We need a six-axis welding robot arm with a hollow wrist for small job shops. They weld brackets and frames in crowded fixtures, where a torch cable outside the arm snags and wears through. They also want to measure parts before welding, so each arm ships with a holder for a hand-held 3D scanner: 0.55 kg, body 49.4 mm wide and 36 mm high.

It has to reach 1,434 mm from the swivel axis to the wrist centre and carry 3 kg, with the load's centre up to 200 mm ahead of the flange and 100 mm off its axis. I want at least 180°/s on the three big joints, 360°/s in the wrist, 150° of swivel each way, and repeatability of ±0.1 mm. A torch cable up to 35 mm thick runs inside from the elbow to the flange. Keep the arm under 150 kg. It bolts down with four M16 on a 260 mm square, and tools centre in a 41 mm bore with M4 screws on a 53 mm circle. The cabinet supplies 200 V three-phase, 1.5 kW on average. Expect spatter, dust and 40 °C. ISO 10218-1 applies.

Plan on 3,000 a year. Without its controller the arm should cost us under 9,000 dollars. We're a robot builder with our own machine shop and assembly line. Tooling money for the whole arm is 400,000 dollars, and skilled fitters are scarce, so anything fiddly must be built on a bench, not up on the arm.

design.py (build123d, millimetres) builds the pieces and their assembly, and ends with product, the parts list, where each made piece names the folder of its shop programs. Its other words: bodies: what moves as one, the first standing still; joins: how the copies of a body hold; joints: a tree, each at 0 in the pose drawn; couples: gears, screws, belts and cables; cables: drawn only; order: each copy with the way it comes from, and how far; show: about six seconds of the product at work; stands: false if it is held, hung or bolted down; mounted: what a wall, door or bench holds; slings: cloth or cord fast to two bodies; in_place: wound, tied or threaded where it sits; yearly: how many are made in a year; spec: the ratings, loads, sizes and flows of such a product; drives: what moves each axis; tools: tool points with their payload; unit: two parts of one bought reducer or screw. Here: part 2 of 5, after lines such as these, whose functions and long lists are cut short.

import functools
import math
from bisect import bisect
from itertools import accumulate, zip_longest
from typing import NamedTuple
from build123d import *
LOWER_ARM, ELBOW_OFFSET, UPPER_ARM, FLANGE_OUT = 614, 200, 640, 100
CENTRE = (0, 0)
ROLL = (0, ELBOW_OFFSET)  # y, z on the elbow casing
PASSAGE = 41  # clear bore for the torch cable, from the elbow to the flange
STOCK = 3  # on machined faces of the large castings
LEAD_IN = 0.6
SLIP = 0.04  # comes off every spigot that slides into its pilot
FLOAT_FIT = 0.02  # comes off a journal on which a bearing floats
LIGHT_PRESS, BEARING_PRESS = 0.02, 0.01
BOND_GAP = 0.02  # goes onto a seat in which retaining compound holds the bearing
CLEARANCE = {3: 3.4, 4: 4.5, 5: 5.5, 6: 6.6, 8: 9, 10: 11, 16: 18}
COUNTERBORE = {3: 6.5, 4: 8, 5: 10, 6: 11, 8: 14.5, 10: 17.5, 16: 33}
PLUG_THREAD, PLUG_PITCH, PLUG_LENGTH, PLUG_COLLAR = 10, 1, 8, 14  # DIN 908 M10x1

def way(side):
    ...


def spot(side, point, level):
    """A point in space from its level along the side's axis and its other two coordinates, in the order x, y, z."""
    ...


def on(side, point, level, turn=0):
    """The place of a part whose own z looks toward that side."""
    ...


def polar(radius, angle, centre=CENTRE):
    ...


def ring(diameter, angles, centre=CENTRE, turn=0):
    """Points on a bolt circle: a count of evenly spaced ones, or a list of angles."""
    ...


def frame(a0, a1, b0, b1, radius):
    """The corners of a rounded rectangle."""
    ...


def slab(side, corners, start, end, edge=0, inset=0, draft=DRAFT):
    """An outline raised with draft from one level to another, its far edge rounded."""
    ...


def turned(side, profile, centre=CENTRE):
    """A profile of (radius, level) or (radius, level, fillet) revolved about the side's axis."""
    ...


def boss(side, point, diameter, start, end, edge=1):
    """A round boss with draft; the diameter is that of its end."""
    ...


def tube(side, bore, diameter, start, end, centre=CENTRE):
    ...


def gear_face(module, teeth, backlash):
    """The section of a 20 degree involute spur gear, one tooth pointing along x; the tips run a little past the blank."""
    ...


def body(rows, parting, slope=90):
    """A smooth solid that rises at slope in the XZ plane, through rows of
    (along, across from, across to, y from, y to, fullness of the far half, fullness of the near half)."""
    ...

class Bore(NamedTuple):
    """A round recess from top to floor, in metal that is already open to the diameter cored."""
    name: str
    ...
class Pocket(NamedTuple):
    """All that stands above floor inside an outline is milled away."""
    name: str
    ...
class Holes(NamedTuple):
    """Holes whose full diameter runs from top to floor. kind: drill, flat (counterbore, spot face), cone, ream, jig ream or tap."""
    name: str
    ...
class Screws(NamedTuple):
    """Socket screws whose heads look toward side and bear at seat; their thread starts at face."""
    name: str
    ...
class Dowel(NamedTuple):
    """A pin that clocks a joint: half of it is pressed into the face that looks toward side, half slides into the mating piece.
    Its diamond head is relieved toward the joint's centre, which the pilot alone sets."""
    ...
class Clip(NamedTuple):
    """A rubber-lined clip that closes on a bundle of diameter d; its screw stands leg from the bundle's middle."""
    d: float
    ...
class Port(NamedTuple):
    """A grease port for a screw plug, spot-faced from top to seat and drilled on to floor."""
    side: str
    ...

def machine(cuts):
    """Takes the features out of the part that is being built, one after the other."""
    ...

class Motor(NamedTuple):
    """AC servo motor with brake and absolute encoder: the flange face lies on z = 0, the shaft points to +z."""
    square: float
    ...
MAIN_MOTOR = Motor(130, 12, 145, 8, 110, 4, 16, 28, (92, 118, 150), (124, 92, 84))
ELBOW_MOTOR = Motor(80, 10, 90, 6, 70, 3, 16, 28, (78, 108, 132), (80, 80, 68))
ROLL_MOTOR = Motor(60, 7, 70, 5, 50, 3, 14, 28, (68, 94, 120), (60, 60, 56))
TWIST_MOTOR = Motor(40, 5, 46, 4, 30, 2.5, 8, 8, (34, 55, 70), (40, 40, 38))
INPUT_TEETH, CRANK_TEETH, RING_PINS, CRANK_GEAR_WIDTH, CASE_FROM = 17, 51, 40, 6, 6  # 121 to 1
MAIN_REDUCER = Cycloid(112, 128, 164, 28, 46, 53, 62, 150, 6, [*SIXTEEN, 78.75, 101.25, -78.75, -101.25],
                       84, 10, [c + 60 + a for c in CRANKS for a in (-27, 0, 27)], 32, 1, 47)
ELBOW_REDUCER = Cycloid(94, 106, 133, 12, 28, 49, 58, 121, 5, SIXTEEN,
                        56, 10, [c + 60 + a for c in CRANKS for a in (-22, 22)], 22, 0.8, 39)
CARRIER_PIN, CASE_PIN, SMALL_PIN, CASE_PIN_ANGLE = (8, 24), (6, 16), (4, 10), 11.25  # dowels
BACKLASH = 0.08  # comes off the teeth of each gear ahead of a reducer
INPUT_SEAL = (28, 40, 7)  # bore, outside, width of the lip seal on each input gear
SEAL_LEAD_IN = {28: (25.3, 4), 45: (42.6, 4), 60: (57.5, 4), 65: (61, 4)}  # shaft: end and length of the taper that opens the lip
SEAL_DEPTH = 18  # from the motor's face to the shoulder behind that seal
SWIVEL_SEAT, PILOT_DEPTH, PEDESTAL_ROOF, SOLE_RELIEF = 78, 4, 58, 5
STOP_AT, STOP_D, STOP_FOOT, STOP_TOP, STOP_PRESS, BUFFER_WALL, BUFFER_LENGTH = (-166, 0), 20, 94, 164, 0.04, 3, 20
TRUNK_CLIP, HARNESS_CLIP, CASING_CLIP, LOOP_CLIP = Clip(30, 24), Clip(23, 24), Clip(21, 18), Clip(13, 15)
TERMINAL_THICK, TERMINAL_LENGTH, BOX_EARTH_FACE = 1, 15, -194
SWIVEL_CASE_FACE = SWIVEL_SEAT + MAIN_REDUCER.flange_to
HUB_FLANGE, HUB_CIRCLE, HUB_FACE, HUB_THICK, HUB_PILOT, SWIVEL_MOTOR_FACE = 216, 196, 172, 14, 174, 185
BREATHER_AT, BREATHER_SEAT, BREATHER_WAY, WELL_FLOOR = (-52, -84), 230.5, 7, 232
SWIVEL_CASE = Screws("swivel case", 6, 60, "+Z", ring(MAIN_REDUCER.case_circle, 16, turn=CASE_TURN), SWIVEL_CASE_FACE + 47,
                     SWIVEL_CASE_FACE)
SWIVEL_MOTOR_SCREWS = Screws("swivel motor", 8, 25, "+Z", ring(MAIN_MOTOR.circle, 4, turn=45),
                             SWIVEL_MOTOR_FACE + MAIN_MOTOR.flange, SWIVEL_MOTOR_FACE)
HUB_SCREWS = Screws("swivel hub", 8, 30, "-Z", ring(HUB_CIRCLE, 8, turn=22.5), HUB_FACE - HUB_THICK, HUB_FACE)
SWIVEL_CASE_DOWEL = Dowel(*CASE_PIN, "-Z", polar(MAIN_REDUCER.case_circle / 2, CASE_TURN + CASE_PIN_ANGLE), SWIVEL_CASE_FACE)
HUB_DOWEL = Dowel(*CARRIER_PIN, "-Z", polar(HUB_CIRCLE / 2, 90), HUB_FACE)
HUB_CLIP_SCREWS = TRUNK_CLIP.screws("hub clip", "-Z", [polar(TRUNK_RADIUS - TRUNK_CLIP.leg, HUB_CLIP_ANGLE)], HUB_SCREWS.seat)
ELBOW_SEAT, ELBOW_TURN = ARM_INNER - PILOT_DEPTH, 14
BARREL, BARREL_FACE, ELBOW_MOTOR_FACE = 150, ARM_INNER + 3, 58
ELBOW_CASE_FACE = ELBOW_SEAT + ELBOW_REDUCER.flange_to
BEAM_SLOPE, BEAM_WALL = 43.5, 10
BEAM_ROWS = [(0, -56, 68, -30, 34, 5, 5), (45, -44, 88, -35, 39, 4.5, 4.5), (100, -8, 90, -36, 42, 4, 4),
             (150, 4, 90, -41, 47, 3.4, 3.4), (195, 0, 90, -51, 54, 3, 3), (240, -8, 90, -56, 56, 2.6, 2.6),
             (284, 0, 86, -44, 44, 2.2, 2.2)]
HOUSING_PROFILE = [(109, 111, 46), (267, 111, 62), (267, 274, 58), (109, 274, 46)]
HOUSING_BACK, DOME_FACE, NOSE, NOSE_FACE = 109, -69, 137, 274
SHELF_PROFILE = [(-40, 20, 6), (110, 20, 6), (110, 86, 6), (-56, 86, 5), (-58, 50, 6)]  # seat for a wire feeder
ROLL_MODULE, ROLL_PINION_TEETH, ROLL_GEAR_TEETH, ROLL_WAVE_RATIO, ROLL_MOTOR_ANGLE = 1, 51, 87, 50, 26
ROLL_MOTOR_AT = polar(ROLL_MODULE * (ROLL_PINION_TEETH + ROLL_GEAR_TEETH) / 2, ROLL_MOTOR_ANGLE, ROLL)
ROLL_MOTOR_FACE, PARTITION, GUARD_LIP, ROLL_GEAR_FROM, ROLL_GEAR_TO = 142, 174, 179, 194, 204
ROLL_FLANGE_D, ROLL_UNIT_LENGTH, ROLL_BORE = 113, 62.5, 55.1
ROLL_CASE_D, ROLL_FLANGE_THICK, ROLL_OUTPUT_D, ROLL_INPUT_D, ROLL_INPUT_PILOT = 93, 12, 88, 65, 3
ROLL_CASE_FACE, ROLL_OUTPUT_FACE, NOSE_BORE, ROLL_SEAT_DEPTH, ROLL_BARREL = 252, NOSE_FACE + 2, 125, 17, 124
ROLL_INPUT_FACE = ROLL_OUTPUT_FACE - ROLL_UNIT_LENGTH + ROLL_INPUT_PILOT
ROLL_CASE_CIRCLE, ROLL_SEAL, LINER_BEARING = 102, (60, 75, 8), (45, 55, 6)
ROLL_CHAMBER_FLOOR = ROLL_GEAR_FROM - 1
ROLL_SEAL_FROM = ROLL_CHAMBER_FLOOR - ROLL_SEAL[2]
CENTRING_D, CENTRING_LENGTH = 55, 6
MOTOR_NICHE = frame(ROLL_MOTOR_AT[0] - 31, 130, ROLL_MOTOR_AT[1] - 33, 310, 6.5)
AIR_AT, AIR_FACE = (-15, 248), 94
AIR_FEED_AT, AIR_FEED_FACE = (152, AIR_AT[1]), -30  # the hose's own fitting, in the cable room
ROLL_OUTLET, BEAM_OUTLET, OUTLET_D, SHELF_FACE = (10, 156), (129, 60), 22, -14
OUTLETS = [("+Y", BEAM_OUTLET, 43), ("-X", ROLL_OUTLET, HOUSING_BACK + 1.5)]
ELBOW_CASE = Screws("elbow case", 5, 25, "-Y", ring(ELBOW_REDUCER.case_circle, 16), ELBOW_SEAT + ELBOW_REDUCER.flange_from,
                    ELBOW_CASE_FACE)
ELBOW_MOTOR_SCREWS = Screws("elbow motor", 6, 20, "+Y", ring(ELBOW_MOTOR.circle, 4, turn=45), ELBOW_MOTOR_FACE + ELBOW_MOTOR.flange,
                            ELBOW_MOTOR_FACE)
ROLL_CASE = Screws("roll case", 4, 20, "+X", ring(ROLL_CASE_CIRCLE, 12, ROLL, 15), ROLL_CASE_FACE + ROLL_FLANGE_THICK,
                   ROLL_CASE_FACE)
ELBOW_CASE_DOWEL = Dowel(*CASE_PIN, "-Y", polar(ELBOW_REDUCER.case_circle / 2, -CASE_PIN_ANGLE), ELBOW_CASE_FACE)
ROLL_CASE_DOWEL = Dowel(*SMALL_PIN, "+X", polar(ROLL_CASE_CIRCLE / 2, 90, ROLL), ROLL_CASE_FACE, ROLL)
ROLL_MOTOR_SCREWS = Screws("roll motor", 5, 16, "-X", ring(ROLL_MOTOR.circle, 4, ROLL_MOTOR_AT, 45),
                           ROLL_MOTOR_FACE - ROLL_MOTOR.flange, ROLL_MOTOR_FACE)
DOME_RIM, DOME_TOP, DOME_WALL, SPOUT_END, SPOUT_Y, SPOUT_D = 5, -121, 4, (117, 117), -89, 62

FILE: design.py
DOME_SCREWS = Screws("dome", 4, 12, "-Y",
                     [(175, 119), (214, 120), (256, 155), (254, 238), (215, 265.5), (168, 266), (117, 229), (117, 192)],
                     DOME_FACE - DOME_RIM, DOME_FACE)
TOOL_SOCKET_SCREWS = Screws("tool socket", 4, 25, "-Y", [(-45, 76)], SHELF_FACE - 19, SHELF_FACE)
CASING_PORTS = [Port("-Y", (98, 10), -42, -37, 10), Port("+X", (6, 10), 152, 129, 50)]
ROLL_PORTS = [Port("+Y", (200, 170), 68, 62, 34), Port("+Y", (184, 249), 97, 93, 74)]  # inlet and vent
TOOL_LEAD_AT = (-36, 79)
CASING_CLIP_AT, LOOP_CLIP_AT = (137, DOME_FACE - CASING_CLIP.rise, 137), (184, DOME_FACE - LOOP_CLIP.rise, 196)
CASING_CLIP_SCREWS = CASING_CLIP.screws("casing clip", "-Y", [polar(CASING_CLIP.leg, -45, CASING_CLIP_AT[::2]),
                                                              polar(LOOP_CLIP.leg, 90, LOOP_CLIP_AT[::2])], DOME_FACE)
WRIST_BLOCK_SCREWS = Screws("wrist connector", 4, 30, "-Y", [(223, 158), (223, 209)], DOME_FACE - 22, DOME_FACE)
CASING_EARTH_SCREWS = Screws("casing earth", 6, 10, "-Y", [(200, 148), (216, 226)], DOME_FACE - TERMINAL_THICK,
                             DOME_FACE)
CLAMP_HOLES, CLAMP_FACE = [(129, 28), (144, 28)], -38
LUG_HOLES = Holes("lug holes", "+Y", [(-66, 69), (108, 271), (46, 77)], CLEARANCE[6], -SHELF_FACE, SHELF_FACE - 1)

CASING_CUTS = [
    Bore("barrel face", "-Y", CENTRE, BARREL + 8, BARREL_FACE - STOCK - 1, BARREL_FACE, 122),
    Bore("room for the case flange", "-Y", CENTRE, ELBOW_REDUCER.flange + 1, BARREL_FACE, ELBOW_CASE_FACE, 94),
    Bore("case pilot", "-Y", CENTRE, ELBOW_REDUCER.case, ELBOW_CASE_FACE, ELBOW_SEAT + ELBOW_REDUCER.length + 2, 90, fit=True),
    Pocket("dome face", "-Y", frame(70, 345, 75, 320, 35), DOME_FACE - 8, DOME_FACE),
    ELBOW_CASE.tapped(), DOME_SCREWS.tapped(), TOOL_SOCKET_SCREWS.tapped(), *CASING_PORTS[0].cuts(), CASING_CLIP_SCREWS.tapped(),
    ELBOW_CASE_DOWEL.seat(), WRIST_BLOCK_SCREWS.tapped(), CASING_EARTH_SCREWS.tapped(),
    Holes("air feed face", "-Y", [AIR_FEED_AT], 18, AIR_FEED_FACE - 3, AIR_FEED_FACE, "flat"),
    Holes("air feed", "-Y", [AIR_FEED_AT], PLUG_THREAD, AIR_FEED_FACE, AIR_FEED_FACE + 11, "tap", PLUG_PITCH),
    Holes("way of the tool lead", "-Y", [TOOL_LEAD_AT], 6, SHELF_FACE, 1 - SHELF_FACE),
    Holes("clamp threads", "-Y", CLAMP_HOLES, 4, CLAMP_FACE, CLAMP_FACE + 6, "tap"),
    Bore("motor face", "+Y", CENTRE, 124, ELBOW_MOTOR_FACE + STOCK + 1, ELBOW_MOTOR_FACE),
    Bore("motor pilot", "+Y", CENTRE, ELBOW_MOTOR.spigot, ELBOW_MOTOR_FACE, ELBOW_MOTOR_FACE - 5, fit=True),
    Bore("seal seat", "+Y", CENTRE, INPUT_SEAL[1], ELBOW_MOTOR_FACE - 5, ELBOW_MOTOR_FACE - SEAL_DEPTH, fit=True),
    Bore("input gear way", "+Y", CENTRE, MAIN_REDUCER.bore, ELBOW_MOTOR_FACE - SEAL_DEPTH, ELBOW_MOTOR_FACE - 24),
    ELBOW_MOTOR_SCREWS.tapped(), *(cut for port in ROLL_PORTS for cut in port.cuts()),
    Bore("nose face", "+X", ROLL, NOSE + 24, NOSE_FACE + STOCK + 1, NOSE_FACE, 112),
    Bore("room for the roll flange", "+X", ROLL, NOSE_BORE, NOSE_FACE, ROLL_CASE_FACE, 84),
    Bore("roll reducer pilot", "+X", ROLL, ROLL_CASE_D, ROLL_CASE_FACE, ROLL_CASE_FACE - ROLL_SEAT_DEPTH - 1, 84, fit=True),
    Bore("floor of the gear chamber", "+X", ROLL, ROLL_CASE_D - 1, ROLL_CHAMBER_FLOOR + STOCK + 1, ROLL_CHAMBER_FLOOR, 66),
    Bore("roll seal seat", "+X", ROLL, ROLL_SEAL[1], ROLL_CHAMBER_FLOOR, ROLL_SEAL_FROM, ROLL_SEAL[0], fit=True),
    ROLL_CASE.tapped(), ROLL_CASE_DOWEL.seat(), *CASING_PORTS[1].cuts(),
    Pocket("roll motor face", "-X", MOTOR_NICHE, ROLL_MOTOR_FACE - 8, ROLL_MOTOR_FACE),
    Bore("pinion way", "-X", ROLL_MOTOR_AT, CENTRING_D - 0.6, ROLL_MOTOR_FACE, ROLL_GEAR_TO + 3),
    Bore("roll motor pilot", "-X", ROLL_MOTOR_AT, CENTRING_D, ROLL_MOTOR_FACE, ROLL_MOTOR_FACE + CENTRING_LENGTH + 1, fit=True),
    ROLL_MOTOR_SCREWS.tapped(),
    Bore("liner boss", "-X", ROLL, 70, HOUSING_BACK - 8, HOUSING_BACK - 3),
    Bore("liner bearing seat", "-X", ROLL, LINER_BEARING[1] - BEARING_PRESS, HOUSING_BACK - 3, HOUSING_BACK + 3, fit=True),
    Bore("liner way", "-X", ROLL, LINER_BEARING[1] - 3, HOUSING_BACK + 3, HOUSING_BACK + 18),
    Holes("air outlet face", "-X", [AIR_AT], 28, AIR_FACE - 4, AIR_FACE, "flat"),
    Holes("air way", "-X", [AIR_AT], PLUG_THREAD - PLUG_PITCH, AIR_FACE, AIR_FEED_AT[0] + 6),
    Holes("air outlet", "-X", [AIR_AT], PLUG_THREAD, AIR_FACE, AIR_FACE + 11, "tap", PLUG_PITCH),
    *(Holes("grommet face", side, [at], OUTLET_D + 5, face + 5 * way(side), face, "flat") for side, at, face in OUTLETS),
    *(Holes("outlet of the motor leads", side, [at], OUTLET_D, face, face - 19 * way(side), "flat") for side, at, face in OUTLETS),
]


@functools.cache
def casing_skin():
    y, z = ROLL_MOTOR_AT
    with BuildPart() as skin:
        add(body(BEAM_ROWS, 0, BEAM_SLOPE))
        add(turned("Y", [(0, BARREL_FACE - STOCK), (BARREL / 2 - 1, BARREL_FACE - STOCK), (BARREL / 2, 0), (BARREL / 2 - 1, 30, 12),
                         (59, 31), (58, ELBOW_MOTOR_FACE + STOCK), (0, ELBOW_MOTOR_FACE + STOCK)]))
        fillet(skin.edges(Select.NEW), 4)
        add(slab("Y", HOUSING_PROFILE, 0, DOME_FACE - STOCK, inset=-1.5))
        fillet(skin.edges(Select.NEW), 4)
        add(slab("Y", HOUSING_PROFILE, 0, 64, 24, inset=-1.5))
        add(turned("X", [(0, 222), (NOSE / 2 - 6, 222), (NOSE / 2, 240, 30), (NOSE / 2, NOSE_FACE + STOCK), (0, NOSE_FACE + STOCK)],
                   ROLL))
        add(slab("Y", frame(ROLL_MOTOR_FACE - 6, 218, z - 37, z + 37, 14), 0, y + 33, 8))  # bulge over the roll pinion
        fillet(skin.edges(Select.NEW), 4)
        for side in (SHELF_FACE, -SHELF_FACE):
            add(slab("Y", SHELF_PROFILE, 0, side, 3))
            add(boss("Y", (-64, 68), 20, 0, side / 2, 3))
            add(slab("Y", frame(100, 150, 258, 279, 4), 0, side / 2, 2))  # lug for the conduit holder
        add(tube("X", 0, 62, HOUSING_BACK - 6, HOUSING_BACK + 8, ROLL))
        add(tube("X", 0, 22, AIR_FACE - 2, HOUSING_BACK + 22, AIR_AT))
        add(boss("Y", CASING_PORTS[0].at, 21, 0, -39))
        fillet(skin.edges(Select.NEW), 2)
        add(slab("Y", frame(119, 154, 18, 38, 9.5), 0, CLAMP_FACE, 1))
        fillet(skin.edges(Select.NEW), 2)
        add(slab("X", MOTOR_NICHE, 90, ROLL_MOTOR_FACE - STOCK, draft=0), mode=Mode.SUBTRACT)
    return skin.part


@functools.cache
def casing_rooms():
    """The cable room with the hollow beam and the roll bore, the hollow of the barrel, and the way of the roll pinion."""
    with BuildPart() as room:
        add(body([(s, a + BEAM_WALL, b - BEAM_WALL, y0 + BEAM_WALL, y1 - BEAM_WALL, *full)
                  for s, a, b, y0, y1, *full in BEAM_ROWS[1:6]], 0, BEAM_SLOPE))
        add(slab("Y", [(160, 121, 5), (222, 121, 14), (240, 146, 8), (236, 168, 5), (160, 168, 5)], -51, 46, 6, draft=0))
        add(slab("Y", [(160, 234, 6), (238, 234, 6), (215, 257, 12), (160, 257, 6)], DOME_FACE - 20, -36, 4, draft=0))
        add(tube("Y", 0, BARREL - 6, BARREL_FACE, ELBOW_MOTOR_FACE), mode=Mode.SUBTRACT)
        add(tube("X", 0, ROLL_BARREL, PARTITION - 1, NOSE_FACE, ROLL), mode=Mode.SUBTRACT)
        for port, d in zip(CASING_PORTS, (19, 22)):
            add(tube(port.side, 0, d, port.top, port.floor - 2, port.at), mode=Mode.SUBTRACT)
        add(slab("Y", [(124, 126, 30), (PARTITION, 126, 8), (PARTITION, 259, 8), (124, 259, 30)], DOME_FACE - 25, 26, 4, draft=0))
        add(slab("Y", [(125, 127, 29), (PARTITION - 2, 127, 10), (PARTITION - 2, 188, 10), (125, 188, 10)], 0, 52, 8))
        add(boss("Y", CASING_CLIP_SCREWS.points[0], 16, DOME_FACE - 6, DOME_FACE + 20, 4), mode=Mode.SUBTRACT)
        add(slab("Y", frame(HOUSING_BACK, AIR_FEED_AT[0] + 13, AIR_AT[1] - 10.5, 270, 6), AIR_AT[0] + 11, AIR_FEED_FACE - 2, 1,
                 draft=0), mode=Mode.SUBTRACT)  # rib for the air way
        # A ring in which the wrist leads turn with the liner, and a lip round the guard that shuts the fast roll gear off from them.
        seal, chamber, seat = ROLL_SEAL_FROM + STOCK, ROLL_CHAMBER_FLOOR + STOCK, ROLL_CASE_FACE - ROLL_SEAT_DEPTH
        add(turned("X", [(0, PARTITION - 26), (33, PARTITION - 26, 3), (33, PARTITION - 13), (37, PARTITION - 13, 3),
                         (37, GUARD_LIP), (29, GUARD_LIP), (29, GUARD_LIP + 3.5), (32, GUARD_LIP + 3.5),
                         (32, seal), (34.5, seal), (34.5, chamber), (49, chamber), (49, seat, 3), (43.5, seat),
                         (43.5, ROLL_CASE_FACE + STOCK), (59, ROLL_CASE_FACE + STOCK), (59, NOSE_FACE + 35), (0, NOSE_FACE + 35)],
                   ROLL))
    floor = ELBOW_MOTOR_FACE - 22
    barrel = turned("Y", [(0, BARREL_FACE - 25), (65, BARREL_FACE - 25), (63.5, ELBOW_CASE_FACE - STOCK),
                          (50.5, ELBOW_CASE_FACE - STOCK), (49, floor, 3), (0, floor)])
    return [room.part, barrel, boss("X", ROLL_MOTOR_AT, 30, ROLL_MOTOR_FACE - 10, ROLL_GEAR_TO - 4, 4)]


def make_elbow_casing():
    with BuildPart() as casing:
        add(casing_skin())
        add(casing_rooms(), mode=Mode.SUBTRACT)
        machine([LUG_HOLES, *CASING_CUTS])
    return casing.part


COVER_STOCK = 1.5
DOME_CUTS = [Pocket("joint face", "+Y", frame(50, 305, 50, 320, 35), DOME_FACE + COVER_STOCK + 1, DOME_FACE),
             DOME_SCREWS.cleared_from_behind()]


def dome(wall, start):
    """The dome with its spout, or with a wall the room under them."""
    half, crown = SPOUT_D / 2 - wall, SPOUT_Y - SPOUT_D / 2 + wall
    arch = [(crown, -half, half - 1), (start, -half - 2, 0), (start, half + 2, 0), (crown, half, half - 1)]
    with BuildPart() as part:
        add(slab("Y", HOUSING_PROFILE, start, DOME_TOP + wall, 15 - wall, inset=13 + wall, draft=21))
        with Locations(Pos(spot("Y", SPOUT_END, 0)) * Rot(0, -45, 0)):
            add(slab("X", arch, -wall, 75, draft=0))
    return part.part


@functools.cache
def dome_skin():
    with BuildPart() as skin:
        add(slab("Y", HOUSING_PROFILE, DOME_FACE + COVER_STOCK, DOME_FACE - DOME_RIM, 1.5, inset=1, draft=3))
        add(dome(0, DOME_FACE + COVER_STOCK))
        fillet(skin.edges(Select.NEW), 2)
    return skin.part


def dome_rooms():
    return [dome(DOME_WALL, DOME_FACE + COVER_STOCK)]


def make_domed_cover():
    with BuildPart() as cover:
        add(dome_skin())
        add(dome_rooms(), mode=Mode.SUBTRACT)
        machine(DOME_CUTS)
    return cover.part


# ---------------------------------------------------------------- forked upper arm and its covers

FORK_FACE = ROLL_OUTPUT_FACE - UPPER_ARM
FORK_NECK, FORK_CIRCLE, NECK_THICK, FORK_WALL = 132, 77, 16, 4.5
PRONG_IN, PRONG_WEB, PRONG_OUT, COVER_OUT, COVER_WALL = 76, 82, 89, 102, 3.5
FORK_PROFILE = [(-356, 2, 10), (-300, 0, 100), (-240, 9, 150), (-135, -8, 600), (-66, -19, 90), (-26, -41, 60), (41, -41, 40),
                (41, 41, 40), (-52, 40, 200), (-235, 68, 400), (-356, 68, 14)]
GAP_ROOT = -206
FORK_GAP = [(GAP_ROOT, -PRONG_IN - 2, 76), (90, -PRONG_IN - 2, 5), (90, PRONG_IN + 2, 5), (GAP_ROOT, PRONG_IN + 2, 76)]
CABLE_GROOVE = frame(-56, 56, -90, 17, 8)  # the torch cable leaves the roll tube under the root
RAMP_ANGLE, RAMP_LENGTH = 6, 35  # a cone leads it from the full passage down to the groove's roof
RIDGE_D, RIDGE_LENGTH = 46, 25  # the wall over the cone, on which the wrist leads lie
BELT_PITCH, BELT_WIDTH, BELT_TEETH, BELT_Y = 3, 6, 220, -92.5
MOTOR_PULLEY_TEETH, BEND_PULLEY_TEETH, BEND_WAVE_RATIO = 20, 32, 50
BELT_CENTRES, BELT_SLOPE = BELT_PITCH * (2 * BELT_TEETH - MOTOR_PULLEY_TEETH - BEND_PULLEY_TEETH) / 4, 171.7
BEND_MOTOR_AT, BEND_MOTOR_FACE, MOTOR_PLATE = polar(BELT_CENTRES, BELT_SLOPE), -70, 5
CARTRIDGE_D, CARTRIDGE_FLANGE, CARTRIDGE_THICK = 24, 52, 3
PIVOT_BEARING, PIVOT_FLANGE, PIVOT_THICK = (50, 62, 6), 68, 2.5  # 6710
NECK_SPIGOT, FORK_PILOT = 114, 5
LINER_D, LINER_TO, GUARD_SPIGOT, GUARD_TO = 44, FORK_FACE + 14, 52.5, FORK_FACE + 5
WRIST_LEAD_WAY, LEAD_WAY_TO = frame(-12, 12, 18, 35, 4.5), FORK_FACE + NECK_THICK + 2  # the leads' plugs pass it
PRONG_CLIP, PRONG_CLIP_AT = Clip(6.5, 9, 8, 3), (-88, 93, 10)

# The fork takes eight of the reducer's twelve threads; its floor, the leads and the liner's screw lie over the others.
FORK_SCREWS = Screws("fork", 4, 20, "+X", ring(FORK_CIRCLE, (0, 60, 120, 180, 210, 240, 300, 330)), FORK_FACE + NECK_THICK - 1.5,
                     FORK_FACE)
FORK_DOWEL = Dowel(*CASE_PIN, "-X", polar(FORK_CIRCLE / 2, 195), FORK_FACE)
COVER_POINTS = [(-323, 62.5), (-203, 57.3), (-110, 43.3), (-50, 35), (-297, 6.3), (-215, 10.4), (-132, -3), (-63, -15.8)]
NOTCH, NOTCHES = 13, [(x, z + (2.2 if z > 20 else -2.2)) for x, z in COVER_POINTS]
NEAR_COVER_SCREWS = Screws("belt cover", 4, 10, "-Y", COVER_POINTS, -PRONG_OUT - 4.5, -PRONG_OUT)
FAR_COVER_SCREWS = Screws("cable cover", 4, 10, "+Y", COVER_POINTS, PRONG_OUT + 4.5, PRONG_OUT)
MOTOR_PLATE_SCREWS = Screws("motor plate", 4, 12, "-Y",
                            [(BEND_MOTOR_AT[0] + x, BEND_MOTOR_AT[1] + z) for x, z in ((-32, -8), (-32, 6), (32, -8), (32, 6))],
                            BEND_MOTOR_FACE - MOTOR_PLATE, BEND_MOTOR_FACE)
BEND_HUB = Screws("bend hub", 3, 16, "-Y", ring(44, 8, turn=22.5), -PRONG_WEB - CARTRIDGE_THICK, -PRONG_IN)
PIVOT_SCREWS = Screws("pivot", 3, 8, "+Y", ring(59, 4, turn=45), PRONG_WEB + PIVOT_THICK, PRONG_WEB, "Countersunk screw")
PRONG_CLIP_SCREWS = PRONG_CLIP.screws("prong clip", "+Y", [polar(PRONG_CLIP.leg, 90, PRONG_CLIP_AT[::2])],
                                      PRONG_CLIP_AT[1] - PRONG_CLIP.rise, 6)
FORK_EARTH_SCREWS = Screws("fork earth", 6, 10, "+Y", [(-340, 52)], 76 + TERMINAL_THICK, 76)
# A set screw holds the liner, which is taken out of the fork when the wrist leads are threaded with their plugs.
LINER_SCREW, LINER_SCREW_AT = (5, 8), ((GUARD_TO + LINER_TO) / 2, 0)
LINER_SCREW_HOLES = [Holes("key way", "-Z", [LINER_SCREW_AT], CLEARANCE[5], -FORK_NECK / 2, -LINER_D / 2 - 12),
                     Holes("set screw thread", "-Z", [LINER_SCREW_AT], LINER_SCREW[0], -LINER_D / 2 - 12, 3 - LINER_D / 2, "tap")]
POST_POINTS, POST_FACE = [(-153, -80), (-153, 80)], 58
POST_THREADS = Holes("post threads", "+Z", POST_POINTS, 5, POST_FACE, POST_FACE - 9, "tap")
EYE_AT, EYE_END = (-172, 72), -13
KEY_HOLES, KEY_HOLE = FORK_SCREWS.points[1:3], 12


def prong_cuts(side, screws, flange):
    out = way(side)
    return [Pocket("cover face", side, frame(-400, 85, -85, 110, 35), out * (PRONG_OUT + STOCK), out * PRONG_OUT), screws.tapped(),
            Bore("pivot face", side, CENTRE, flange + 2, out * (PRONG_WEB + 3), out * PRONG_WEB)]


FORK_CUTS = [
    Bore("spigot face", "-X", CENTRE, NECK_SPIGOT + 6, FORK_FACE - FORK_PILOT - STOCK - 1, FORK_FACE - FORK_PILOT),
    Bore("output pilot", "-X", CENTRE, ROLL_OUTPUT_D, FORK_FACE - FORK_PILOT, FORK_FACE, fit=True), FORK_DOWEL.seat(),
    Bore("guard seat", "-X", CENTRE, GUARD_SPIGOT, FORK_FACE, GUARD_TO, fit=True),
    Bore("liner seat", "-X", CENTRE, LINER_D, GUARD_TO, LINER_TO, fit=True),
    Bore("cable passage", "-X", CENTRE, PASSAGE, LINER_TO, FORK_FACE + NECK_THICK + 2),
    Pocket("way of the wrist leads", "-X", WRIST_LEAD_WAY, FORK_FACE, LEAD_WAY_TO),
    Holes("fork screw holes", "-X", FORK_SCREWS.points, CLEARANCE[FORK_SCREWS.size], FORK_FACE, FORK_FACE + NECK_THICK + 1),
    Holes("key holes and screw seats", "+X", KEY_HOLES, KEY_HOLE, -195, FORK_SCREWS.seat, "flat"),
    Holes("screw seats", "+X", [p for p in FORK_SCREWS.points if p not in KEY_HOLES], KEY_HOLE + 2, FORK_SCREWS.seat + 5,
          FORK_SCREWS.seat, "flat"),
    *(Pocket("inner face of a tip", "+X", frame(y, y + 24, -46, 46, 11), 36, -35) for y in (-PRONG_IN, PRONG_IN - 24)),
    POST_THREADS, *LINER_SCREW_HOLES,
    *prong_cuts("-Y", NEAR_COVER_SCREWS, CARTRIDGE_FLANGE), BEND_HUB.cleared(-PRONG_WEB),
    Bore("cartridge bore", "-Y", CENTRE, CARTRIDGE_D, -PRONG_WEB, 4 - PRONG_IN, CARTRIDGE_D, fit=True),
    MOTOR_PLATE_SCREWS.faced(12),
    MOTOR_PLATE_SCREWS.tapped(BEND_MOTOR_FACE + 11),
    *prong_cuts("+Y", FAR_COVER_SCREWS, PIVOT_FLANGE), PIVOT_SCREWS.tapped(PRONG_IN - 3),
    Bore("pivot bore", "+Y", CENTRE, PIVOT_BEARING[0], PRONG_WEB, PRONG_IN - 4, fit=True),
    Holes("cartridge bore, in line with it", "+Y", [CENTRE], CARTRIDGE_D, 2 - PRONG_IN, -PRONG_WEB - 4, "ream"),
    PRONG_CLIP_SCREWS.faced(14), PRONG_CLIP_SCREWS.tapped(), FORK_EARTH_SCREWS.faced(18), FORK_EARTH_SCREWS.tapped(),
]


@functools.cache
def fork_skin():
    with BuildPart() as skin:
        for out in (-1, 1):
            add(slab("Y", FORK_PROFILE, 0, out * (PRONG_OUT + 2), inset=-1.6, draft=1.05))
        end = FORK_FACE - FORK_PILOT - STOCK
        add(turned("X", [(0, end), (NECK_SPIGOT / 2, end), (NECK_SPIGOT / 2, FORK_FACE - 0.5, 2), (FORK_NECK / 2, FORK_FACE - 0.5),
                         (FORK_NECK / 2, FORK_FACE + NECK_THICK, 6), (0, FORK_FACE + NECK_THICK)]))
        fillet(skin.edges(Select.NEW), 4)
        add([boss("Z", p, 13, POST_FACE - 10, POST_FACE) for p in POST_POINTS])
        add(boss("Z", EYE_AT, 13, 10, EYE_END, 4))  # eye for the tool cable's tie
    return skin.part

@functools.cache
def fork_rooms():
    """The gap between the prongs with the cable groove, and the motor room with the pockets of both prongs."""
    x, z = BEND_MOTOR_AT
    neck = FORK_FACE + NECK_THICK
    with BuildPart() as gap:
        add(slab("Z", FORK_GAP, -90, 95, draft=0))
        add(slab("X", CABLE_GROOVE, neck, -140, draft=0))
        with BuildSketch(Plane.YZ.offset(neck)):
            Circle(PASSAGE / 2)
        extrude(amount=RAMP_LENGTH, taper=RAMP_ANGLE)
        add([boss("Y", CENTRE, d, out * (PRONG_IN + 4), out * (PRONG_IN - 1.5))
             for out, d in ((-1, BEND_HUB_D + 2), (1, PIVOT_FLANGE))], mode=Mode.SUBTRACT)
    with BuildPart() as room:
        add(slab("Y", FORK_PROFILE, -PRONG_OUT - 25, PRONG_OUT + 25, inset=FORK_WALL, draft=0))
        add(slab("Z", FORK_GAP, -90, 95, inset=PRONG_IN - PRONG_WEB - 0.5, draft=0), mode=Mode.SUBTRACT)
        add(slab("X", CABLE_GROOVE, FORK_FACE, -140, inset=-FORK_WALL, draft=0), mode=Mode.SUBTRACT)
        add(tube("X", 0, FORK_NECK + 10, FORK_FACE, neck), mode=Mode.SUBTRACT)
        add(turned("X", [(0, neck), (RIDGE_D / 2, neck), (RIDGE_D / 2, neck + RIDGE_LENGTH, 4), (0, neck + RIDGE_LENGTH)]),
            mode=Mode.SUBTRACT)
        add(slab("Y", frame(FORK_FACE, -150, -20, 80, 2), BEND_MOTOR_FACE + 1, BEND_MOTOR_FACE + 9, draft=0),
            mode=Mode.SUBTRACT)  # wall for the bend motor
        add(slab("Y", frame(x - 25, x + 24, z - 20.5, z + 21, 3), BEND_MOTOR_FACE - 5, BEND_MOTOR_FACE + 12, draft=0))
        add([boss("Y", p, 9, BEND_MOTOR_FACE + 2, BEND_MOTOR_FACE - 2) for p in MOTOR_PLATE_SCREWS.points], mode=Mode.SUBTRACT)
        for out in (-1, 1):
            add([boss("Y", p, 9, out * (PRONG_OUT + 4), out * (PRONG_OUT - 14), 2) for p in COVER_POINTS], mode=Mode.SUBTRACT)
        add([boss("Z", p, 12, POST_FACE, POST_FACE - 17, 3) for p in POST_POINTS], mode=Mode.SUBTRACT)
        add(boss("Y", PRONG_CLIP_SCREWS.points[0], 10, PRONG_WEB, PRONG_CLIP_SCREWS.face + 2), mode=Mode.SUBTRACT)
        (stud_x, stud_z), stud_face = FORK_EARTH_SCREWS.points[0], FORK_EARTH_SCREWS.face
        add(slab("Y", frame(FORK_FACE, stud_x + 7, stud_z - 7, stud_z + 7, 6), stud_face - 20, stud_face + 2, 1, draft=0),
            mode=Mode.SUBTRACT)
    return [gap.part, room.part]


def make_fork():
    with BuildPart() as fork:
        add(fork_skin())
        add(fork_rooms(), mode=Mode.SUBTRACT)
        machine(FORK_CUTS)
    return fork.part


def prong_cover_skin(screws):
    out = way(screws.side)
    with BuildPart() as skin:
        add(slab("Y", FORK_PROFILE, out * (PRONG_OUT - COVER_STOCK), out * COVER_OUT, 7, draft=3))
        add([boss("Y", p, NOTCH, out * (COVER_OUT + 1), screws.seat, 0.5) for p in NOTCHES], mode=Mode.SUBTRACT)
    return skin.part


def prong_cover_rooms(screws):
    out = way(screws.side)
    with BuildPart() as room:
        add(slab("Y", FORK_PROFILE, out * (PRONG_OUT - COVER_STOCK), out * (COVER_OUT - COVER_WALL), 3.5, inset=COVER_WALL,
                 draft=3))
        add([boss("Y", p, NOTCH + 6, out * COVER_OUT, out * (PRONG_OUT - 3), 0) for p in NOTCHES], mode=Mode.SUBTRACT)
    return [room.part]


def prong_cover_cuts(screws):
    out, inner = way(screws.side), "+Y" if screws.side == "-Y" else "-Y"
    return [Pocket("joint face", inner, frame(-400, 85, -85, 110, 35), out * (PRONG_OUT - COVER_STOCK - 1), out * PRONG_OUT),
            screws.cleared_from_behind()]


def pitch_radius(teeth):
    return teeth * BELT_PITCH / (2 * math.pi)


BELT_LAND, BELT_BACK = 0.38, 0.8  # HTD 3M
BELT_LEAVES = math.degrees(math.acos((pitch_radius(BEND_PULLEY_TEETH) - pitch_radius(MOTOR_PULLEY_TEETH)) / BELT_CENTRES))
# The middle of the belt's lower span runs over two screw bosses of its cover, which are milled back so that it can swing.
BELT_SWING, BELT_SIDE_ROOM, LANE_WIDTH, LANE_ENDS = 2.5, 1.5, 14, (110, 235)
LANE_SIDE, LANE_EDGE = BELT_SLOPE + BELT_LEAVES, pitch_radius(BEND_PULLEY_TEETH) + BELT_BACK + BELT_SWING
BELT_LANE = Pocket("belt lane", "+Y", [(*polar(along, LANE_SIDE - 90, polar(out, LANE_SIDE)), radius)
                                       for along, out, radius in frame(*LANE_ENDS, LANE_EDGE - LANE_WIDTH, LANE_EDGE, 5.5)],
                   -PRONG_OUT, BELT_Y - BELT_WIDTH / 2 - BELT_SIDE_ROOM, open=True)


def prong_cover():
    with BuildPart() as cover:
        add(prong_cover_skin(NEAR_COVER_SCREWS))
        add(prong_cover_rooms(NEAR_COVER_SCREWS), mode=Mode.SUBTRACT)
        machine(prong_cover_cuts(NEAR_COVER_SCREWS))
    return cover.part


def make_belt_cover():
    with BuildPart() as cover:
        add(prong_cover())
        machine([BELT_LANE])
    return cover.part


def make_cable_cover():
    with BuildPart() as cover:
        mirror(prong_cover(), about=Plane.XZ)
    return cover.part


# ---------------------------------------------------------------- wrist body and motor cover

WRIST_DRUM, DRUM_FACE, DRUM_INNER, BEND_CASE_CIRCLE = 90, -PRONG_IN + 2, -26, 68
BEND_CASE_D, BEND_FLANGE_D, BEND_HUB_D, BEND_CASE_FACE, BEND_FLANGE_THICK, BEND_END = 60, 76, 56, -58, 12, -40
CHEEK_IN, CHEEK_OUT, CHEEK_D = 66, PRONG_IN - 1, 74
PIVOT_BORE, PIVOT_WAY = 45, 43  # the pivot, and the plastic bush that lines it
TWIST_HOUSING, TWIST_BACK, TWIST_FACE, CAP_D, CAP_FACE = 104, 46, 87, 94, 95
TWIST_MODULE, TWIST_PINION_TEETH, TWIST_GEAR_TEETH, TWIST_GEARBOX_RATIO = 1, 21, 68, 15
TWIST_MOTOR_AT = (TWIST_MODULE * (TWIST_PINION_TEETH + TWIST_GEAR_TEETH) / 2, 0)
# The twist gears follow their gearbox, so their play reaches the tool. The gearbox sits in an eccentric bush, which is turned until
# 0.01 mm is left between the teeth, one minute of arc at the flange; the drive's screws then clamp the bush's collar.
TWIST_BACKLASH, BUSH_D, BUSH_THROW, BUSH_COLLAR, BUSH_FLATS, TWIST_SEAT = 0.005, 29, 0.15, 2, 36, 45
BUSH_AT, GEARBOX_FACE = (TWIST_MOTOR_AT[0], BUSH_THROW), TWIST_SEAT - BUSH_COLLAR
GEARBOX_LENGTH, GEARBOX_NOSE, CHAMBER_FLOOR, TWIST_TEETH = 20, 25, 60, (65, 73)
TWIST_MOTOR_FACE = GEARBOX_FACE - GEARBOX_LENGTH
TWIST_BEARING, TWIST_BEARING_FROM, FLANGE_SEAL, GEAR_SEAL = (60, 76, 8), 77, (65, 75, 5), (45, 55, 5)
HOOD_BACK, HOOD_TOP, HOOD_HALF, HOOD_WALL = -53.5, 20.5, 25.5, 3
HOOD_SCREWS = Screws("motor cover", 3, 10, "+Y", [(36, -27), (36, 27)], CHEEK_IN + 4, CHEEK_IN)  # they stand clear of the prong
HOOD_END_WALL, HOOD_END_SEAT, DRIVE_CORNERS = 4.5, HOOD_BACK + 1.5, (135, 315)
HOOD_END_SCREWS = Screws("cover end", 4, 8, "-X", ring(TWIST_MOTOR.circle, DRIVE_CORNERS, TWIST_MOTOR_AT), HOOD_END_SEAT,
                         HOOD_END_SEAT)  # they close the holes through which a key reaches the drive's screws
HOOD_PORT = Port("+Z", (28, TWIST_MOTOR_AT[0]), 31, 28.5, 20)  # closes a sight hole over the gearbox
# The bridge ties the drum to the cheek. With the flange pointing down, a torch cable lies over its round edge.
BRIDGE_PROFILE = [(14, -50, 4.5), (66, -50, 4), (66, -33, 2), (46, -33, 6), (36, -40, 15), (14, -40, 4.5)]

BEND_CASE = Screws("bend case", 3, 20, "-Y", ring(BEND_CASE_CIRCLE, 8, turn=22.5), BEND_CASE_FACE - BEND_FLANGE_THICK,
                   BEND_CASE_FACE)
BEND_CASE_DOWEL = Dowel(*SMALL_PIN, "-Y", polar(BEND_CASE_CIRCLE / 2 + 0.5, 0), BEND_CASE_FACE)
TWIST_DRIVE_SCREWS = Screws("twist drive", 4, 35, "-X", HOOD_END_SCREWS.points, TWIST_MOTOR_FACE - TWIST_MOTOR.flange, TWIST_SEAT)
JACKING_SCREWS = Screws("jacking hole", 4, 8, "-X", ring(64, (65, 115)), TWIST_BACK, TWIST_BACK)  # longer ones push the flange out
WRIST_JIG_HOLES = [TWIST_DRIVE_SCREWS.tapped(), Holes("jacking holes", "-X", JACKING_SCREWS.points, 4, TWIST_BACK,
                                                      CHAMBER_FLOOR + 2, "tap")]
WRIST_MARK_AT, WRIST_MARK_FACE = (70, -26), 50
CAP_SCREWS = Screws("bearing cap", 3, 10, "+X", ring(85, 6, turn=30), TWIST_FACE + 4.5, TWIST_FACE)
WRIST_PORTS = [Port("+Z", (67, 0), 55, 49, 32)]

WRIST_CUTS = [
    Bore("drum face", "-Y", CENTRE, WRIST_DRUM + 6, DRUM_FACE - 3, DRUM_FACE, 66),
    Bore("room for the case flange", "-Y", CENTRE, BEND_FLANGE_D + 1, DRUM_FACE, BEND_CASE_FACE, 50),
    Bore("case pilot", "-Y", CENTRE, BEND_CASE_D, BEND_CASE_FACE, BEND_END + 2, 48, fit=True),
    BEND_CASE.tapped(), BEND_CASE_DOWEL.seat(),
    Bore("cheek face", "+Y", CENTRE, CHEEK_D + 4, CHEEK_OUT + 3, CHEEK_OUT),
    Bore("pivot bearing seat", "+Y", CENTRE, PIVOT_BEARING[1] + BOND_GAP, CHEEK_OUT, CHEEK_OUT - PIVOT_BEARING[2], fit=True),
    Bore("room for the inner ring", "+Y", CENTRE, PIVOT_BEARING[1] - 4, CHEEK_OUT - PIVOT_BEARING[2], CHEEK_IN + 2.4),
    Bore("cable way", "+Y", CENTRE, PIVOT_WAY, CHEEK_IN + 2.4, CHEEK_IN - 3),
    HOOD_SCREWS.sunk(CHEEK_OUT + 2), HOOD_SCREWS.cleared(),
    Bore("cap face", "+X", CENTRE, TWIST_HOUSING + 24, TWIST_FACE + 3, TWIST_FACE, 60),
    Bore("twist bearing seat", "+X", CENTRE, TWIST_BEARING[1] - BEARING_PRESS, TWIST_FACE, TWIST_BEARING_FROM, 62, fit=True),
    Bore("gear chamber", "+X", CENTRE, 72, TWIST_BEARING_FROM, CHAMBER_FLOOR, 38),
    Bore("gear seal seat", "+X", CENTRE, GEAR_SEAL[1], CHAMBER_FLOOR, CHAMBER_FLOOR - 6, 38, fit=True),
    Bore("cable passage", "+X", CENTRE, GEAR_SEAL[0] + 2, CHAMBER_FLOOR - 6, TWIST_BACK - 5, 38),
    CAP_SCREWS.tapped(),
    Pocket("inner face of the cheek and gearbox seat", "+Z", frame(-75, TWIST_SEAT, 8, CHEEK_IN, 8.5), 40, -31),
    Holes("corner relief", "+Z", [(TWIST_SEAT - 4, CHEEK_IN - 4)], 12, 36, -31, "flat"), *WRIST_PORTS[0].cuts(),
    Holes("zero mark thread", "+Z", [WRIST_MARK_AT], 4, WRIST_MARK_FACE, WRIST_MARK_FACE - 6, "tap"),
    Bore("bush seat", "-X", BUSH_AT, BUSH_D, TWIST_SEAT, CHAMBER_FLOOR + 1, GEARBOX_NOSE - 9, fit=True),
    Holes("pinion way", "-X", [BUSH_AT], GEARBOX_NOSE, CHAMBER_FLOOR + 1, TWIST_TEETH[1] + 1.5, "flat"),
]


def neck_pocket():
    return boss("Z", (54, -51), 14, -61, 19, 4)


@functools.cache
def wrist_skin():
    with BuildPart() as skin:
        add(turned("Y",
                   [(0, DRUM_FACE - 2), (WRIST_DRUM / 2, DRUM_FACE - 2), (WRIST_DRUM / 2, DRUM_INNER - 3, 8), (0, DRUM_INNER)]))
        add(turned("X", [(0, TWIST_BACK), (38, TWIST_BACK, 4), (TWIST_HOUSING / 2, TWIST_BACK + 9, 10),
                         (TWIST_HOUSING / 2, TWIST_BEARING_FROM, 12), (CAP_D / 2, TWIST_FACE + 2), (0, TWIST_FACE + 2)]))
        add(turned("Y", [(0, CHEEK_IN - 2), (CHEEK_D / 2, CHEEK_IN - 2), (CHEEK_D / 2, CHEEK_OUT + 2), (0, CHEEK_OUT + 2)]))
        add(slab("Y", [(HOOD_BACK, -HOOD_HALF, 6), (10, -32.5, 20), (60, -32.5, 6), (60, 32.5, 6), (10, 32.5, 20),
                       (HOOD_BACK, HOOD_HALF, 6)], CHEEK_IN - 1.5, CHEEK_OUT - 1, 2, draft=0))
        for up in (-1, 1):
            add(slab("Z", [(10, -71, 10), (60, -71, 30), (84, -40, 10), (50, -29, 10), (10, -29, 10)], 0, up * 32,
                     8))  # neck from drum to housing
            add(slab("Z", [(TWIST_SEAT - 2, 22, 6), (82, 22, 6), (82, 62, 12), (62, CHEEK_OUT - 0.5, 10),
                           (TWIST_SEAT - 2, CHEEK_OUT - 0.5, 6)], 0, up * 27, 4))
        add(slab("Y", BRIDGE_PROFILE, DRUM_INNER - 6, CHEEK_IN, draft=0))
        for inner, outer in ((DRUM_INNER, DRUM_INNER - 11.5), (CHEEK_IN - 1, CHEEK_OUT - 1.5)):  # its two legs
            add(slab("Y", [(13, -51, 6), (67, -51, 5), (58, -24, 3), (13, -24, 3)], inner, outer, 2, draft=0))
        add(slab("Z", frame(57, 79, -14, 14, 3), 42, TWIST_HOUSING / 2 + 0.5, 1))  # pad for the grease port
        add(boss("Z", WRIST_MARK_AT, 10, 36, WRIST_MARK_FACE))
        add([tube("X", 0, 13, 67, TWIST_FACE - 4, p) for p in ring(TWIST_HOUSING, (40, 140, 220, 320))])  # lugs
        add(neck_pocket(), mode=Mode.SUBTRACT)
    return skin.part


def wrist_rooms():
    drum = turned("Y", [(0, DRUM_FACE - 22), (36.5, DRUM_FACE - 22), (36, BEND_CASE_FACE - 2), (28, BEND_CASE_FACE - 2),
                        (27, BEND_END + 6, 3), (0, BEND_END + 8)])
    housing = turned("X", [(0, TWIST_BACK - 15), (20.5, TWIST_BACK - 15), (21, CHAMBER_FLOOR + 2), (33.5, CHAMBER_FLOOR + 2),
                           (34.5, TWIST_FACE + 22), (0, TWIST_FACE + 22)])
    return [drum, housing, boss("X", TWIST_MOTOR_AT, GEARBOX_NOSE - 7, GEARBOX_FACE - 10, TWIST_TEETH[1] - 1, 2)]


def make_wrist_body():
    with BuildPart() as wrist:
        add(wrist_skin())
        add(wrist_rooms(), mode=Mode.SUBTRACT)
        machine([*WRIST_CUTS, *WRIST_JIG_HOLES])
    return wrist.part


HOOD_CUTS = [Pocket("joint face", "+Y", frame(-125, 85, -50, 50, 35), CHEEK_IN + COVER_STOCK + 1, CHEEK_IN), HOOD_SCREWS.tapped(),
             Pocket("open end", "+X", frame(-5, 92, -55, 55, 11), TWIST_SEAT + COVER_STOCK + 1, TWIST_SEAT),
             HOOD_END_SCREWS.sunk(HOOD_BACK - 1), HOOD_END_SCREWS.tapped(HOOD_BACK + 8), *HOOD_PORT.cuts()]


def hood_profile(end, radius, back=HOOD_BACK):
    return [(back, -HOOD_HALF, 6), (end, -HOOD_HALF, radius), (end, HOOD_HALF, radius), (back, HOOD_HALF, 6)]


def hood_skin():
    (x, y), parting = HOOD_PORT.at, CHEEK_IN + COVER_STOCK
    with BuildPart() as skin:
        add(slab("Y", hood_profile(TWIST_SEAT + COVER_STOCK + 1, 0), parting, HOOD_TOP, 3.5))
        add(slab("Y", [(x - 36, 21, 0), (x + 14, 21, 0), (x + 10, HOOD_PORT.seat + 2, 4), (x - 12, HOOD_PORT.seat + 2, 20)],
                 parting, y - 11))  # swelling round the plug
        add([boss("Y", p, 6, parting, CHEEK_IN - 14, 2) for p in HOOD_SCREWS.points])
    return skin.part


def hood_rooms():
    outline = hood_profile(TWIST_SEAT + 12, 6, HOOD_BACK + HOOD_END_WALL - HOOD_WALL)
    return [slab("Y", outline, CHEEK_IN + COVER_STOCK, HOOD_TOP + HOOD_WALL, 1, inset=HOOD_WALL)]


def make_motor_cover():
    with BuildPart() as cover:
        add(hood_skin())
        add(hood_rooms(), mode=Mode.SUBTRACT)
        machine(HOOD_CUTS)
    return cover.part


# ---------------------------------------------------------------- turned pieces and gears

def stepped(start, *steps, bore=False, edge=0.4):
    """One side of a turned profile: from start, each (diameter, level where it ends), with the outside corners broken
    and slight steps tapered."""
    hand, points = -1 if bore else 1, []
    for k, (d, end) in enumerate(steps):
        r = d / 2
        before = hand * (d - steps[k - 1][0]) > 3 * edge if k else True
        after = hand * (d - steps[k + 1][0]) > 3 * edge if k + 1 < len(steps) else True
        rises, falls = (0 <= n < len(steps) and hand * (d - steps[n][0]) > 0 for n in (k - 1, k + 1))
        points += [(r - hand * edge, start), (r, start + edge)] if before and d > 7 else [(r, start + 0.8 * (rises and not before))]
        points += [(r, end - edge), (r - hand * edge, end)] if after and d > 7 else [(r, end - 0.8 * (falls and not after))]
        start = end
    return points


def led_in(points, seal, end):
    """The profile with the seal's track tapered at its low (-1) or high (1) end, over which the lip is pushed."""
    d, length = SEAL_LEAD_IN[seal[0]]
    k = [k for k, (r, _) in enumerate(points) if r == seal[0] / 2][end > 0]
    level = points[k + end][1]
    taper = {k: (seal[0] / 2, level - end * length), k + end: (d / 2, level)}
    return [taper.get(n, p) for n, p in enumerate(points)]


class Turning(NamedTuple):
    axis: str
    outside: list
    inside: list

    def solid(self):
        return turned(self.axis, self.outside + self.inside[::-1])


class Teeth(NamedTuple):
    axis: str
    module: float
    count: int
    start: float
    end: float
    backlash: float = BACKLASH

    @property
    def tip(self):
        return self.module * (self.count + 2)

    def solids(self):
        with BuildPart() as gaps:
            rim = Face(Wire.make_circle(self.tip / 2 + 1), [gear_face(self.module, self.count, self.backlash).outer_wire()])
            extrude(on("+" + self.axis, CENTRE, self.start) * rim, amount=self.end - self.start, dir=spot(self.axis, CENTRE, 1))
        return [gaps.part]


def meshing(direction, teeth, other_teeth):
    """How far a gear that lies in that direction is turned to mesh with an unturned one."""
    return direction + 180 - (180 - direction * other_teeth) / teeth


STOP_PIN = Turning("Z", stepped(STOP_FOOT, (STOP_D + STOP_PRESS, STOP_TOP), edge=1), stepped(STOP_FOOT, (0, STOP_TOP)))


def make_stop_pin():
    with BuildPart() as pin:
        add(STOP_PIN.solid())
    return pin.part


HUB_BODY, HUB_ROOF = 170, SWIVEL_SEAT + MAIN_REDUCER.length + 12
SWIVEL_HUB = Turning("Z", stepped(SWIVEL_CASE_FACE, (HUB_BODY, HUB_FACE - HUB_THICK), (HUB_FLANGE, HUB_FACE),
                                  (HUB_PILOT - 3 * SLIP, SWIVEL_MOTOR_FACE), edge=1),
                     stepped(SWIVEL_CASE_FACE, (MAIN_REDUCER.case, HUB_ROOF), (36, SWIVEL_MOTOR_FACE - SEAL_DEPTH),
                             (INPUT_SEAL[1], SWIVEL_MOTOR_FACE - 5), (MAIN_MOTOR.spigot, SWIVEL_MOTOR_FACE), bore=True,
                             edge=LEAD_IN))
HUB_PORTS = [Port(side, (0, 141), -87, -83, -58) for side in ("-Y", "-X")]  # inlet and vent
HUB_FLANGE_HOLES, VENT_RING = HUB_SCREWS.cleared_from_behind(), (11, 1.5)
HUB_CUTS = [SWIVEL_CASE.sunk(SWIVEL_MOTOR_FACE), SWIVEL_CASE.cleared()._replace(kind="flat"), SWIVEL_MOTOR_SCREWS.tapped(),
            Holes("seat of the vent's O-ring", "+Z", [BREATHER_AT], VENT_RING[0] + 2 * VENT_RING[1], HUB_FACE,
                  HUB_FACE - 0.8 * VENT_RING[1], "flat"), HUB_DOWEL.socket(),
            SWIVEL_CASE_DOWEL.seat(), HUB_CLIP_SCREWS.tapped(HUB_FACE + 2.5),
            Holes("vent thread", "-Z", [BREATHER_AT], PLUG_THREAD, HUB_SCREWS.seat, HUB_FACE + 1, "tap", PLUG_PITCH),
            *(cut for port in HUB_PORTS for cut in port.cuts())]


def make_swivel_hub():
    with BuildPart() as hub:
        add(SWIVEL_HUB.solid())
        machine([HUB_FLANGE_HOLES, *HUB_CUTS])
    return hub.part


class Pinion(NamedTuple):
    """A gear on a motor's keyed shaft, drawn on by an axial screw; levels count from the motor's face."""
    motor: Motor
    teeth: Teeth
    stem: float
    screw: int
    sunk: float = 0

    @property
    def turning(self):
        motor, teeth = self.motor, self.teeth
        seat = [(CLEARANCE[5], teeth.end - self.sunk), (COUNTERBORE[5], teeth.end)] if self.sunk else [(CLEARANCE[5], teeth.end)]
        hub = [(INPUT_SEAL[0], motor.shaft_length + 4)]
        if teeth.start < motor.shaft_length + 20:  # room for the hob to run out
            hub = [(INPUT_SEAL[0], motor.shaft_length), (round(teeth.tip) + 4, motor.shaft_length + 4)]
        outside = stepped(PINION_FROM, *hub, (self.stem, teeth.start), (teeth.tip, teeth.end))
        return Turning("Z", outside if motor is ROLL_MOTOR else led_in(outside, INPUT_SEAL, 1),
                       stepped(PINION_FROM, (motor.shaft, motor.shaft_length), *seat, bore=True, edge=0.3))

    def screws(self, name):
        return Screws(name, 5, self.screw, "+Z", [CENTRE], self.teeth.end - self.sunk, self.motor.shaft_length)


PINION_FROM, KEY, KEY_FROM, KEY_LENGTH, KEYWAY_DEPTH = 6, 5, 8, 16, 2.3  # DIN 6885 A 5 x 5 x 16
KEYWAY_END = KEY_FROM + KEY_LENGTH + 1
SMALL_KEY, SMALL_KEY_LENGTH, SMALL_KEYWAY_DEPTH = 2, 8, 1  # DIN 6885 A 2 x 2 x 8
SWIVEL_PINION = Pinion(MAIN_MOTOR, Teeth("Z", MAIN_REDUCER.module, INPUT_TEETH, 45, 53), 14, 35)
SHOULDER_PINION = Pinion(MAIN_MOTOR, Teeth("Z", MAIN_REDUCER.module, INPUT_TEETH, 81, 89), 14, 70)
ELBOW_PINION = Pinion(ELBOW_MOTOR, Teeth("Z", ELBOW_REDUCER.module, INPUT_TEETH, 45, 53), 11.4, 35)
ROLL_PINION = Pinion(ROLL_MOTOR, Teeth("Z", ROLL_MODULE, ROLL_PINION_TEETH, 51.5, 62.5), 20, 40, 5)


def keyway(axis, bore, width, depth, start, end):
    with BuildPart() as slot:
        with Locations(on("+" + axis, CENTRE, start)):
            Box(bore / 2 + depth, width, end - start, align=(Align.MIN, Align.CENTER, Align.MIN))
    return slot.part


def motor_pinion(pinion):
    with BuildPart() as gear:
        add(pinion.turning.solid())
        add(keyway("Z", pinion.motor.shaft, KEY, KEYWAY_DEPTH, PINION_FROM, KEYWAY_END), mode=Mode.SUBTRACT)
        machine([pinion.teeth])
    return gear.part


def make_swivel_input_gear():
    return motor_pinion(SWIVEL_PINION)


def make_shoulder_input_gear():
    return motor_pinion(SHOULDER_PINION)


def make_elbow_input_gear():
    return motor_pinion(ELBOW_PINION)


def make_roll_pinion():
    return motor_pinion(ROLL_PINION)


CENTRING_RING = Turning("Z", stepped(0, (CENTRING_D - SLIP, CENTRING_LENGTH)),
                        stepped(0, (ROLL_MOTOR.spigot, CENTRING_LENGTH), bore=True))


def make_centring_ring():
    with BuildPart() as part:
        add(CENTRING_RING.solid())
    return part.part


ROLL_TEETH = Teeth("X", ROLL_MODULE, ROLL_GEAR_TEETH, ROLL_GEAR_FROM, ROLL_GEAR_TO)
ROLL_HUB_FROM, ROLL_INPUT_FLANGE, ROLL_INPUT_CIRCLE = ROLL_SEAL_FROM - 1, 80, 72
# The screws are sunk in the gear's web, on the grease side of the seal.
ROLL_GEAR_SCREWS = Screws("roll gear", 3, 20, "-X", ring(ROLL_INPUT_CIRCLE, 6), ROLL_GEAR_FROM + 7, ROLL_INPUT_FACE)
ROLL_GEAR = Turning("X", led_in(stepped(ROLL_HUB_FROM, (ROLL_SEAL[0], ROLL_GEAR_FROM), (ROLL_TEETH.tip, ROLL_GEAR_TO),
                                        (ROLL_INPUT_FLANGE, ROLL_INPUT_FACE)), ROLL_SEAL, -1),
                    stepped(ROLL_HUB_FROM, (ROLL_BORE, ROLL_INPUT_FACE - ROLL_INPUT_PILOT - 0.5), (ROLL_INPUT_D, ROLL_INPUT_FACE),
                            bore=True))
ROLL_GEAR_CUTS = [ROLL_GEAR_SCREWS.sunk(ROLL_GEAR_FROM), ROLL_GEAR_SCREWS.cleared()]


def make_roll_gear():
    with BuildPart() as gear:
        add(ROLL_GEAR.solid())
        machine([*ROLL_GEAR_CUTS, ROLL_TEETH])
    return gear.part


LINER_TUBE, LINER_COLLAR, LINER_FLOAT, LINER_BEARING_FROM = 48, 2, 1, HOUSING_BACK - 3 - UPPER_ARM
LINER_FROM = LINER_BEARING_FROM - LINER_FLOAT - LINER_COLLAR
# The wrist leads lie between the liner and the guard, which keeps them off the fast input sleeve of the roll reducer.
# They are tied to the liner ahead of the guard's mouth, so nothing moves over its edge.
GUARD_BORE, GUARD_TUBE, GUARD_FROM = 51, 53, GUARD_LIP + 2 - UPPER_ARM
WRIST_LEAD_RADIUS, TIE_AT, TIE_WIDTH = 25.5, PARTITION - 5 - UPPER_ARM, 4.8
WRIST_LEAD_D, EARTH_D = 6.5, 3.6
# From the tie to the fork's motor room each lead has no jacket: its cores run on unbroken, taped into a flat band.
BAND_THICK, BAND_WIDTH, BAND_RADIUS, GROMMET_RADIUS = 3, 9.5, (LINER_D + GUARD_BORE) / 4, 25
WRIST_LEADS = [(11.5, 15.5), (0, 0), (-11.5, -15.5)]  # bend, earth, twist: degrees round the liner at the tie, and in the guard
# The liner's tail floats in its bearing, which the collar keeps in the casing's seat.
# It goes in and comes out from the back, through that bearing, with the fork in place.
LINER = Turning("X", stepped(LINER_FROM, (LINER_TUBE, LINER_FROM + LINER_COLLAR),
                             (LINER_BEARING[0] - FLOAT_FIT, LINER_BEARING_FROM + LINER_BEARING[2] + 2), (LINER_D - SLIP, LINER_TO)),
                stepped(LINER_FROM, (PASSAGE, LINER_TO), bore=True))
GUARD = Turning("X", stepped(GUARD_FROM, (GUARD_TUBE, FORK_FACE), (GUARD_SPIGOT - SLIP, GUARD_TO), edge=0.3),
                stepped(GUARD_FROM, (GUARD_BORE, GUARD_TO), bore=True, edge=0.3))


def make_roll_liner():
    with BuildPart() as liner:
        add(LINER.solid())
    return liner.part


def make_lead_guard():
    with BuildPart() as guard:
        add(GUARD.solid())
    return guard.part


INPUT_BEARING, CARTRIDGE_FROM, CARTRIDGE_TO = (8, 16, 5), -PRONG_WEB - CARTRIDGE_THICK, -62  # 688
GENERATOR_FROM, GENERATOR_TO, SHAFT_FLAT = -52, -42, 3.5
CARTRIDGE = Turning("Y", stepped(CARTRIDGE_FROM, (CARTRIDGE_FLANGE, -PRONG_WEB), (CARTRIDGE_D - SLIP, CARTRIDGE_TO)),
                    stepped(CARTRIDGE_FROM, (INPUT_BEARING[1] - BEARING_PRESS, CARTRIDGE_FROM + INPUT_BEARING[2]),
                            (14, CARTRIDGE_TO - INPUT_BEARING[2]), (INPUT_BEARING[1] - BEARING_PRESS, CARTRIDGE_TO), bore=True,
                            edge=0.3))
CARTRIDGE_CUTS = [BEND_HUB._replace(face=-PRONG_WEB).cleared()]
BEND_SHAFT_FROM, BEND_SHAFT_TO = BELT_Y - 2, GENERATOR_TO + 1
# A screw through the hollow shaft draws the wave generator onto the shoulder, against its thrust in both directions.
DRAW_SCREW = Screws("generator", 3, 60, "-Y", [CENTRE], BEND_SHAFT_FROM, BEND_SHAFT_TO + 0.5)
GENERATOR_THREAD = DRAW_SCREW.tapped(DRAW_SCREW.tip - 0.5)
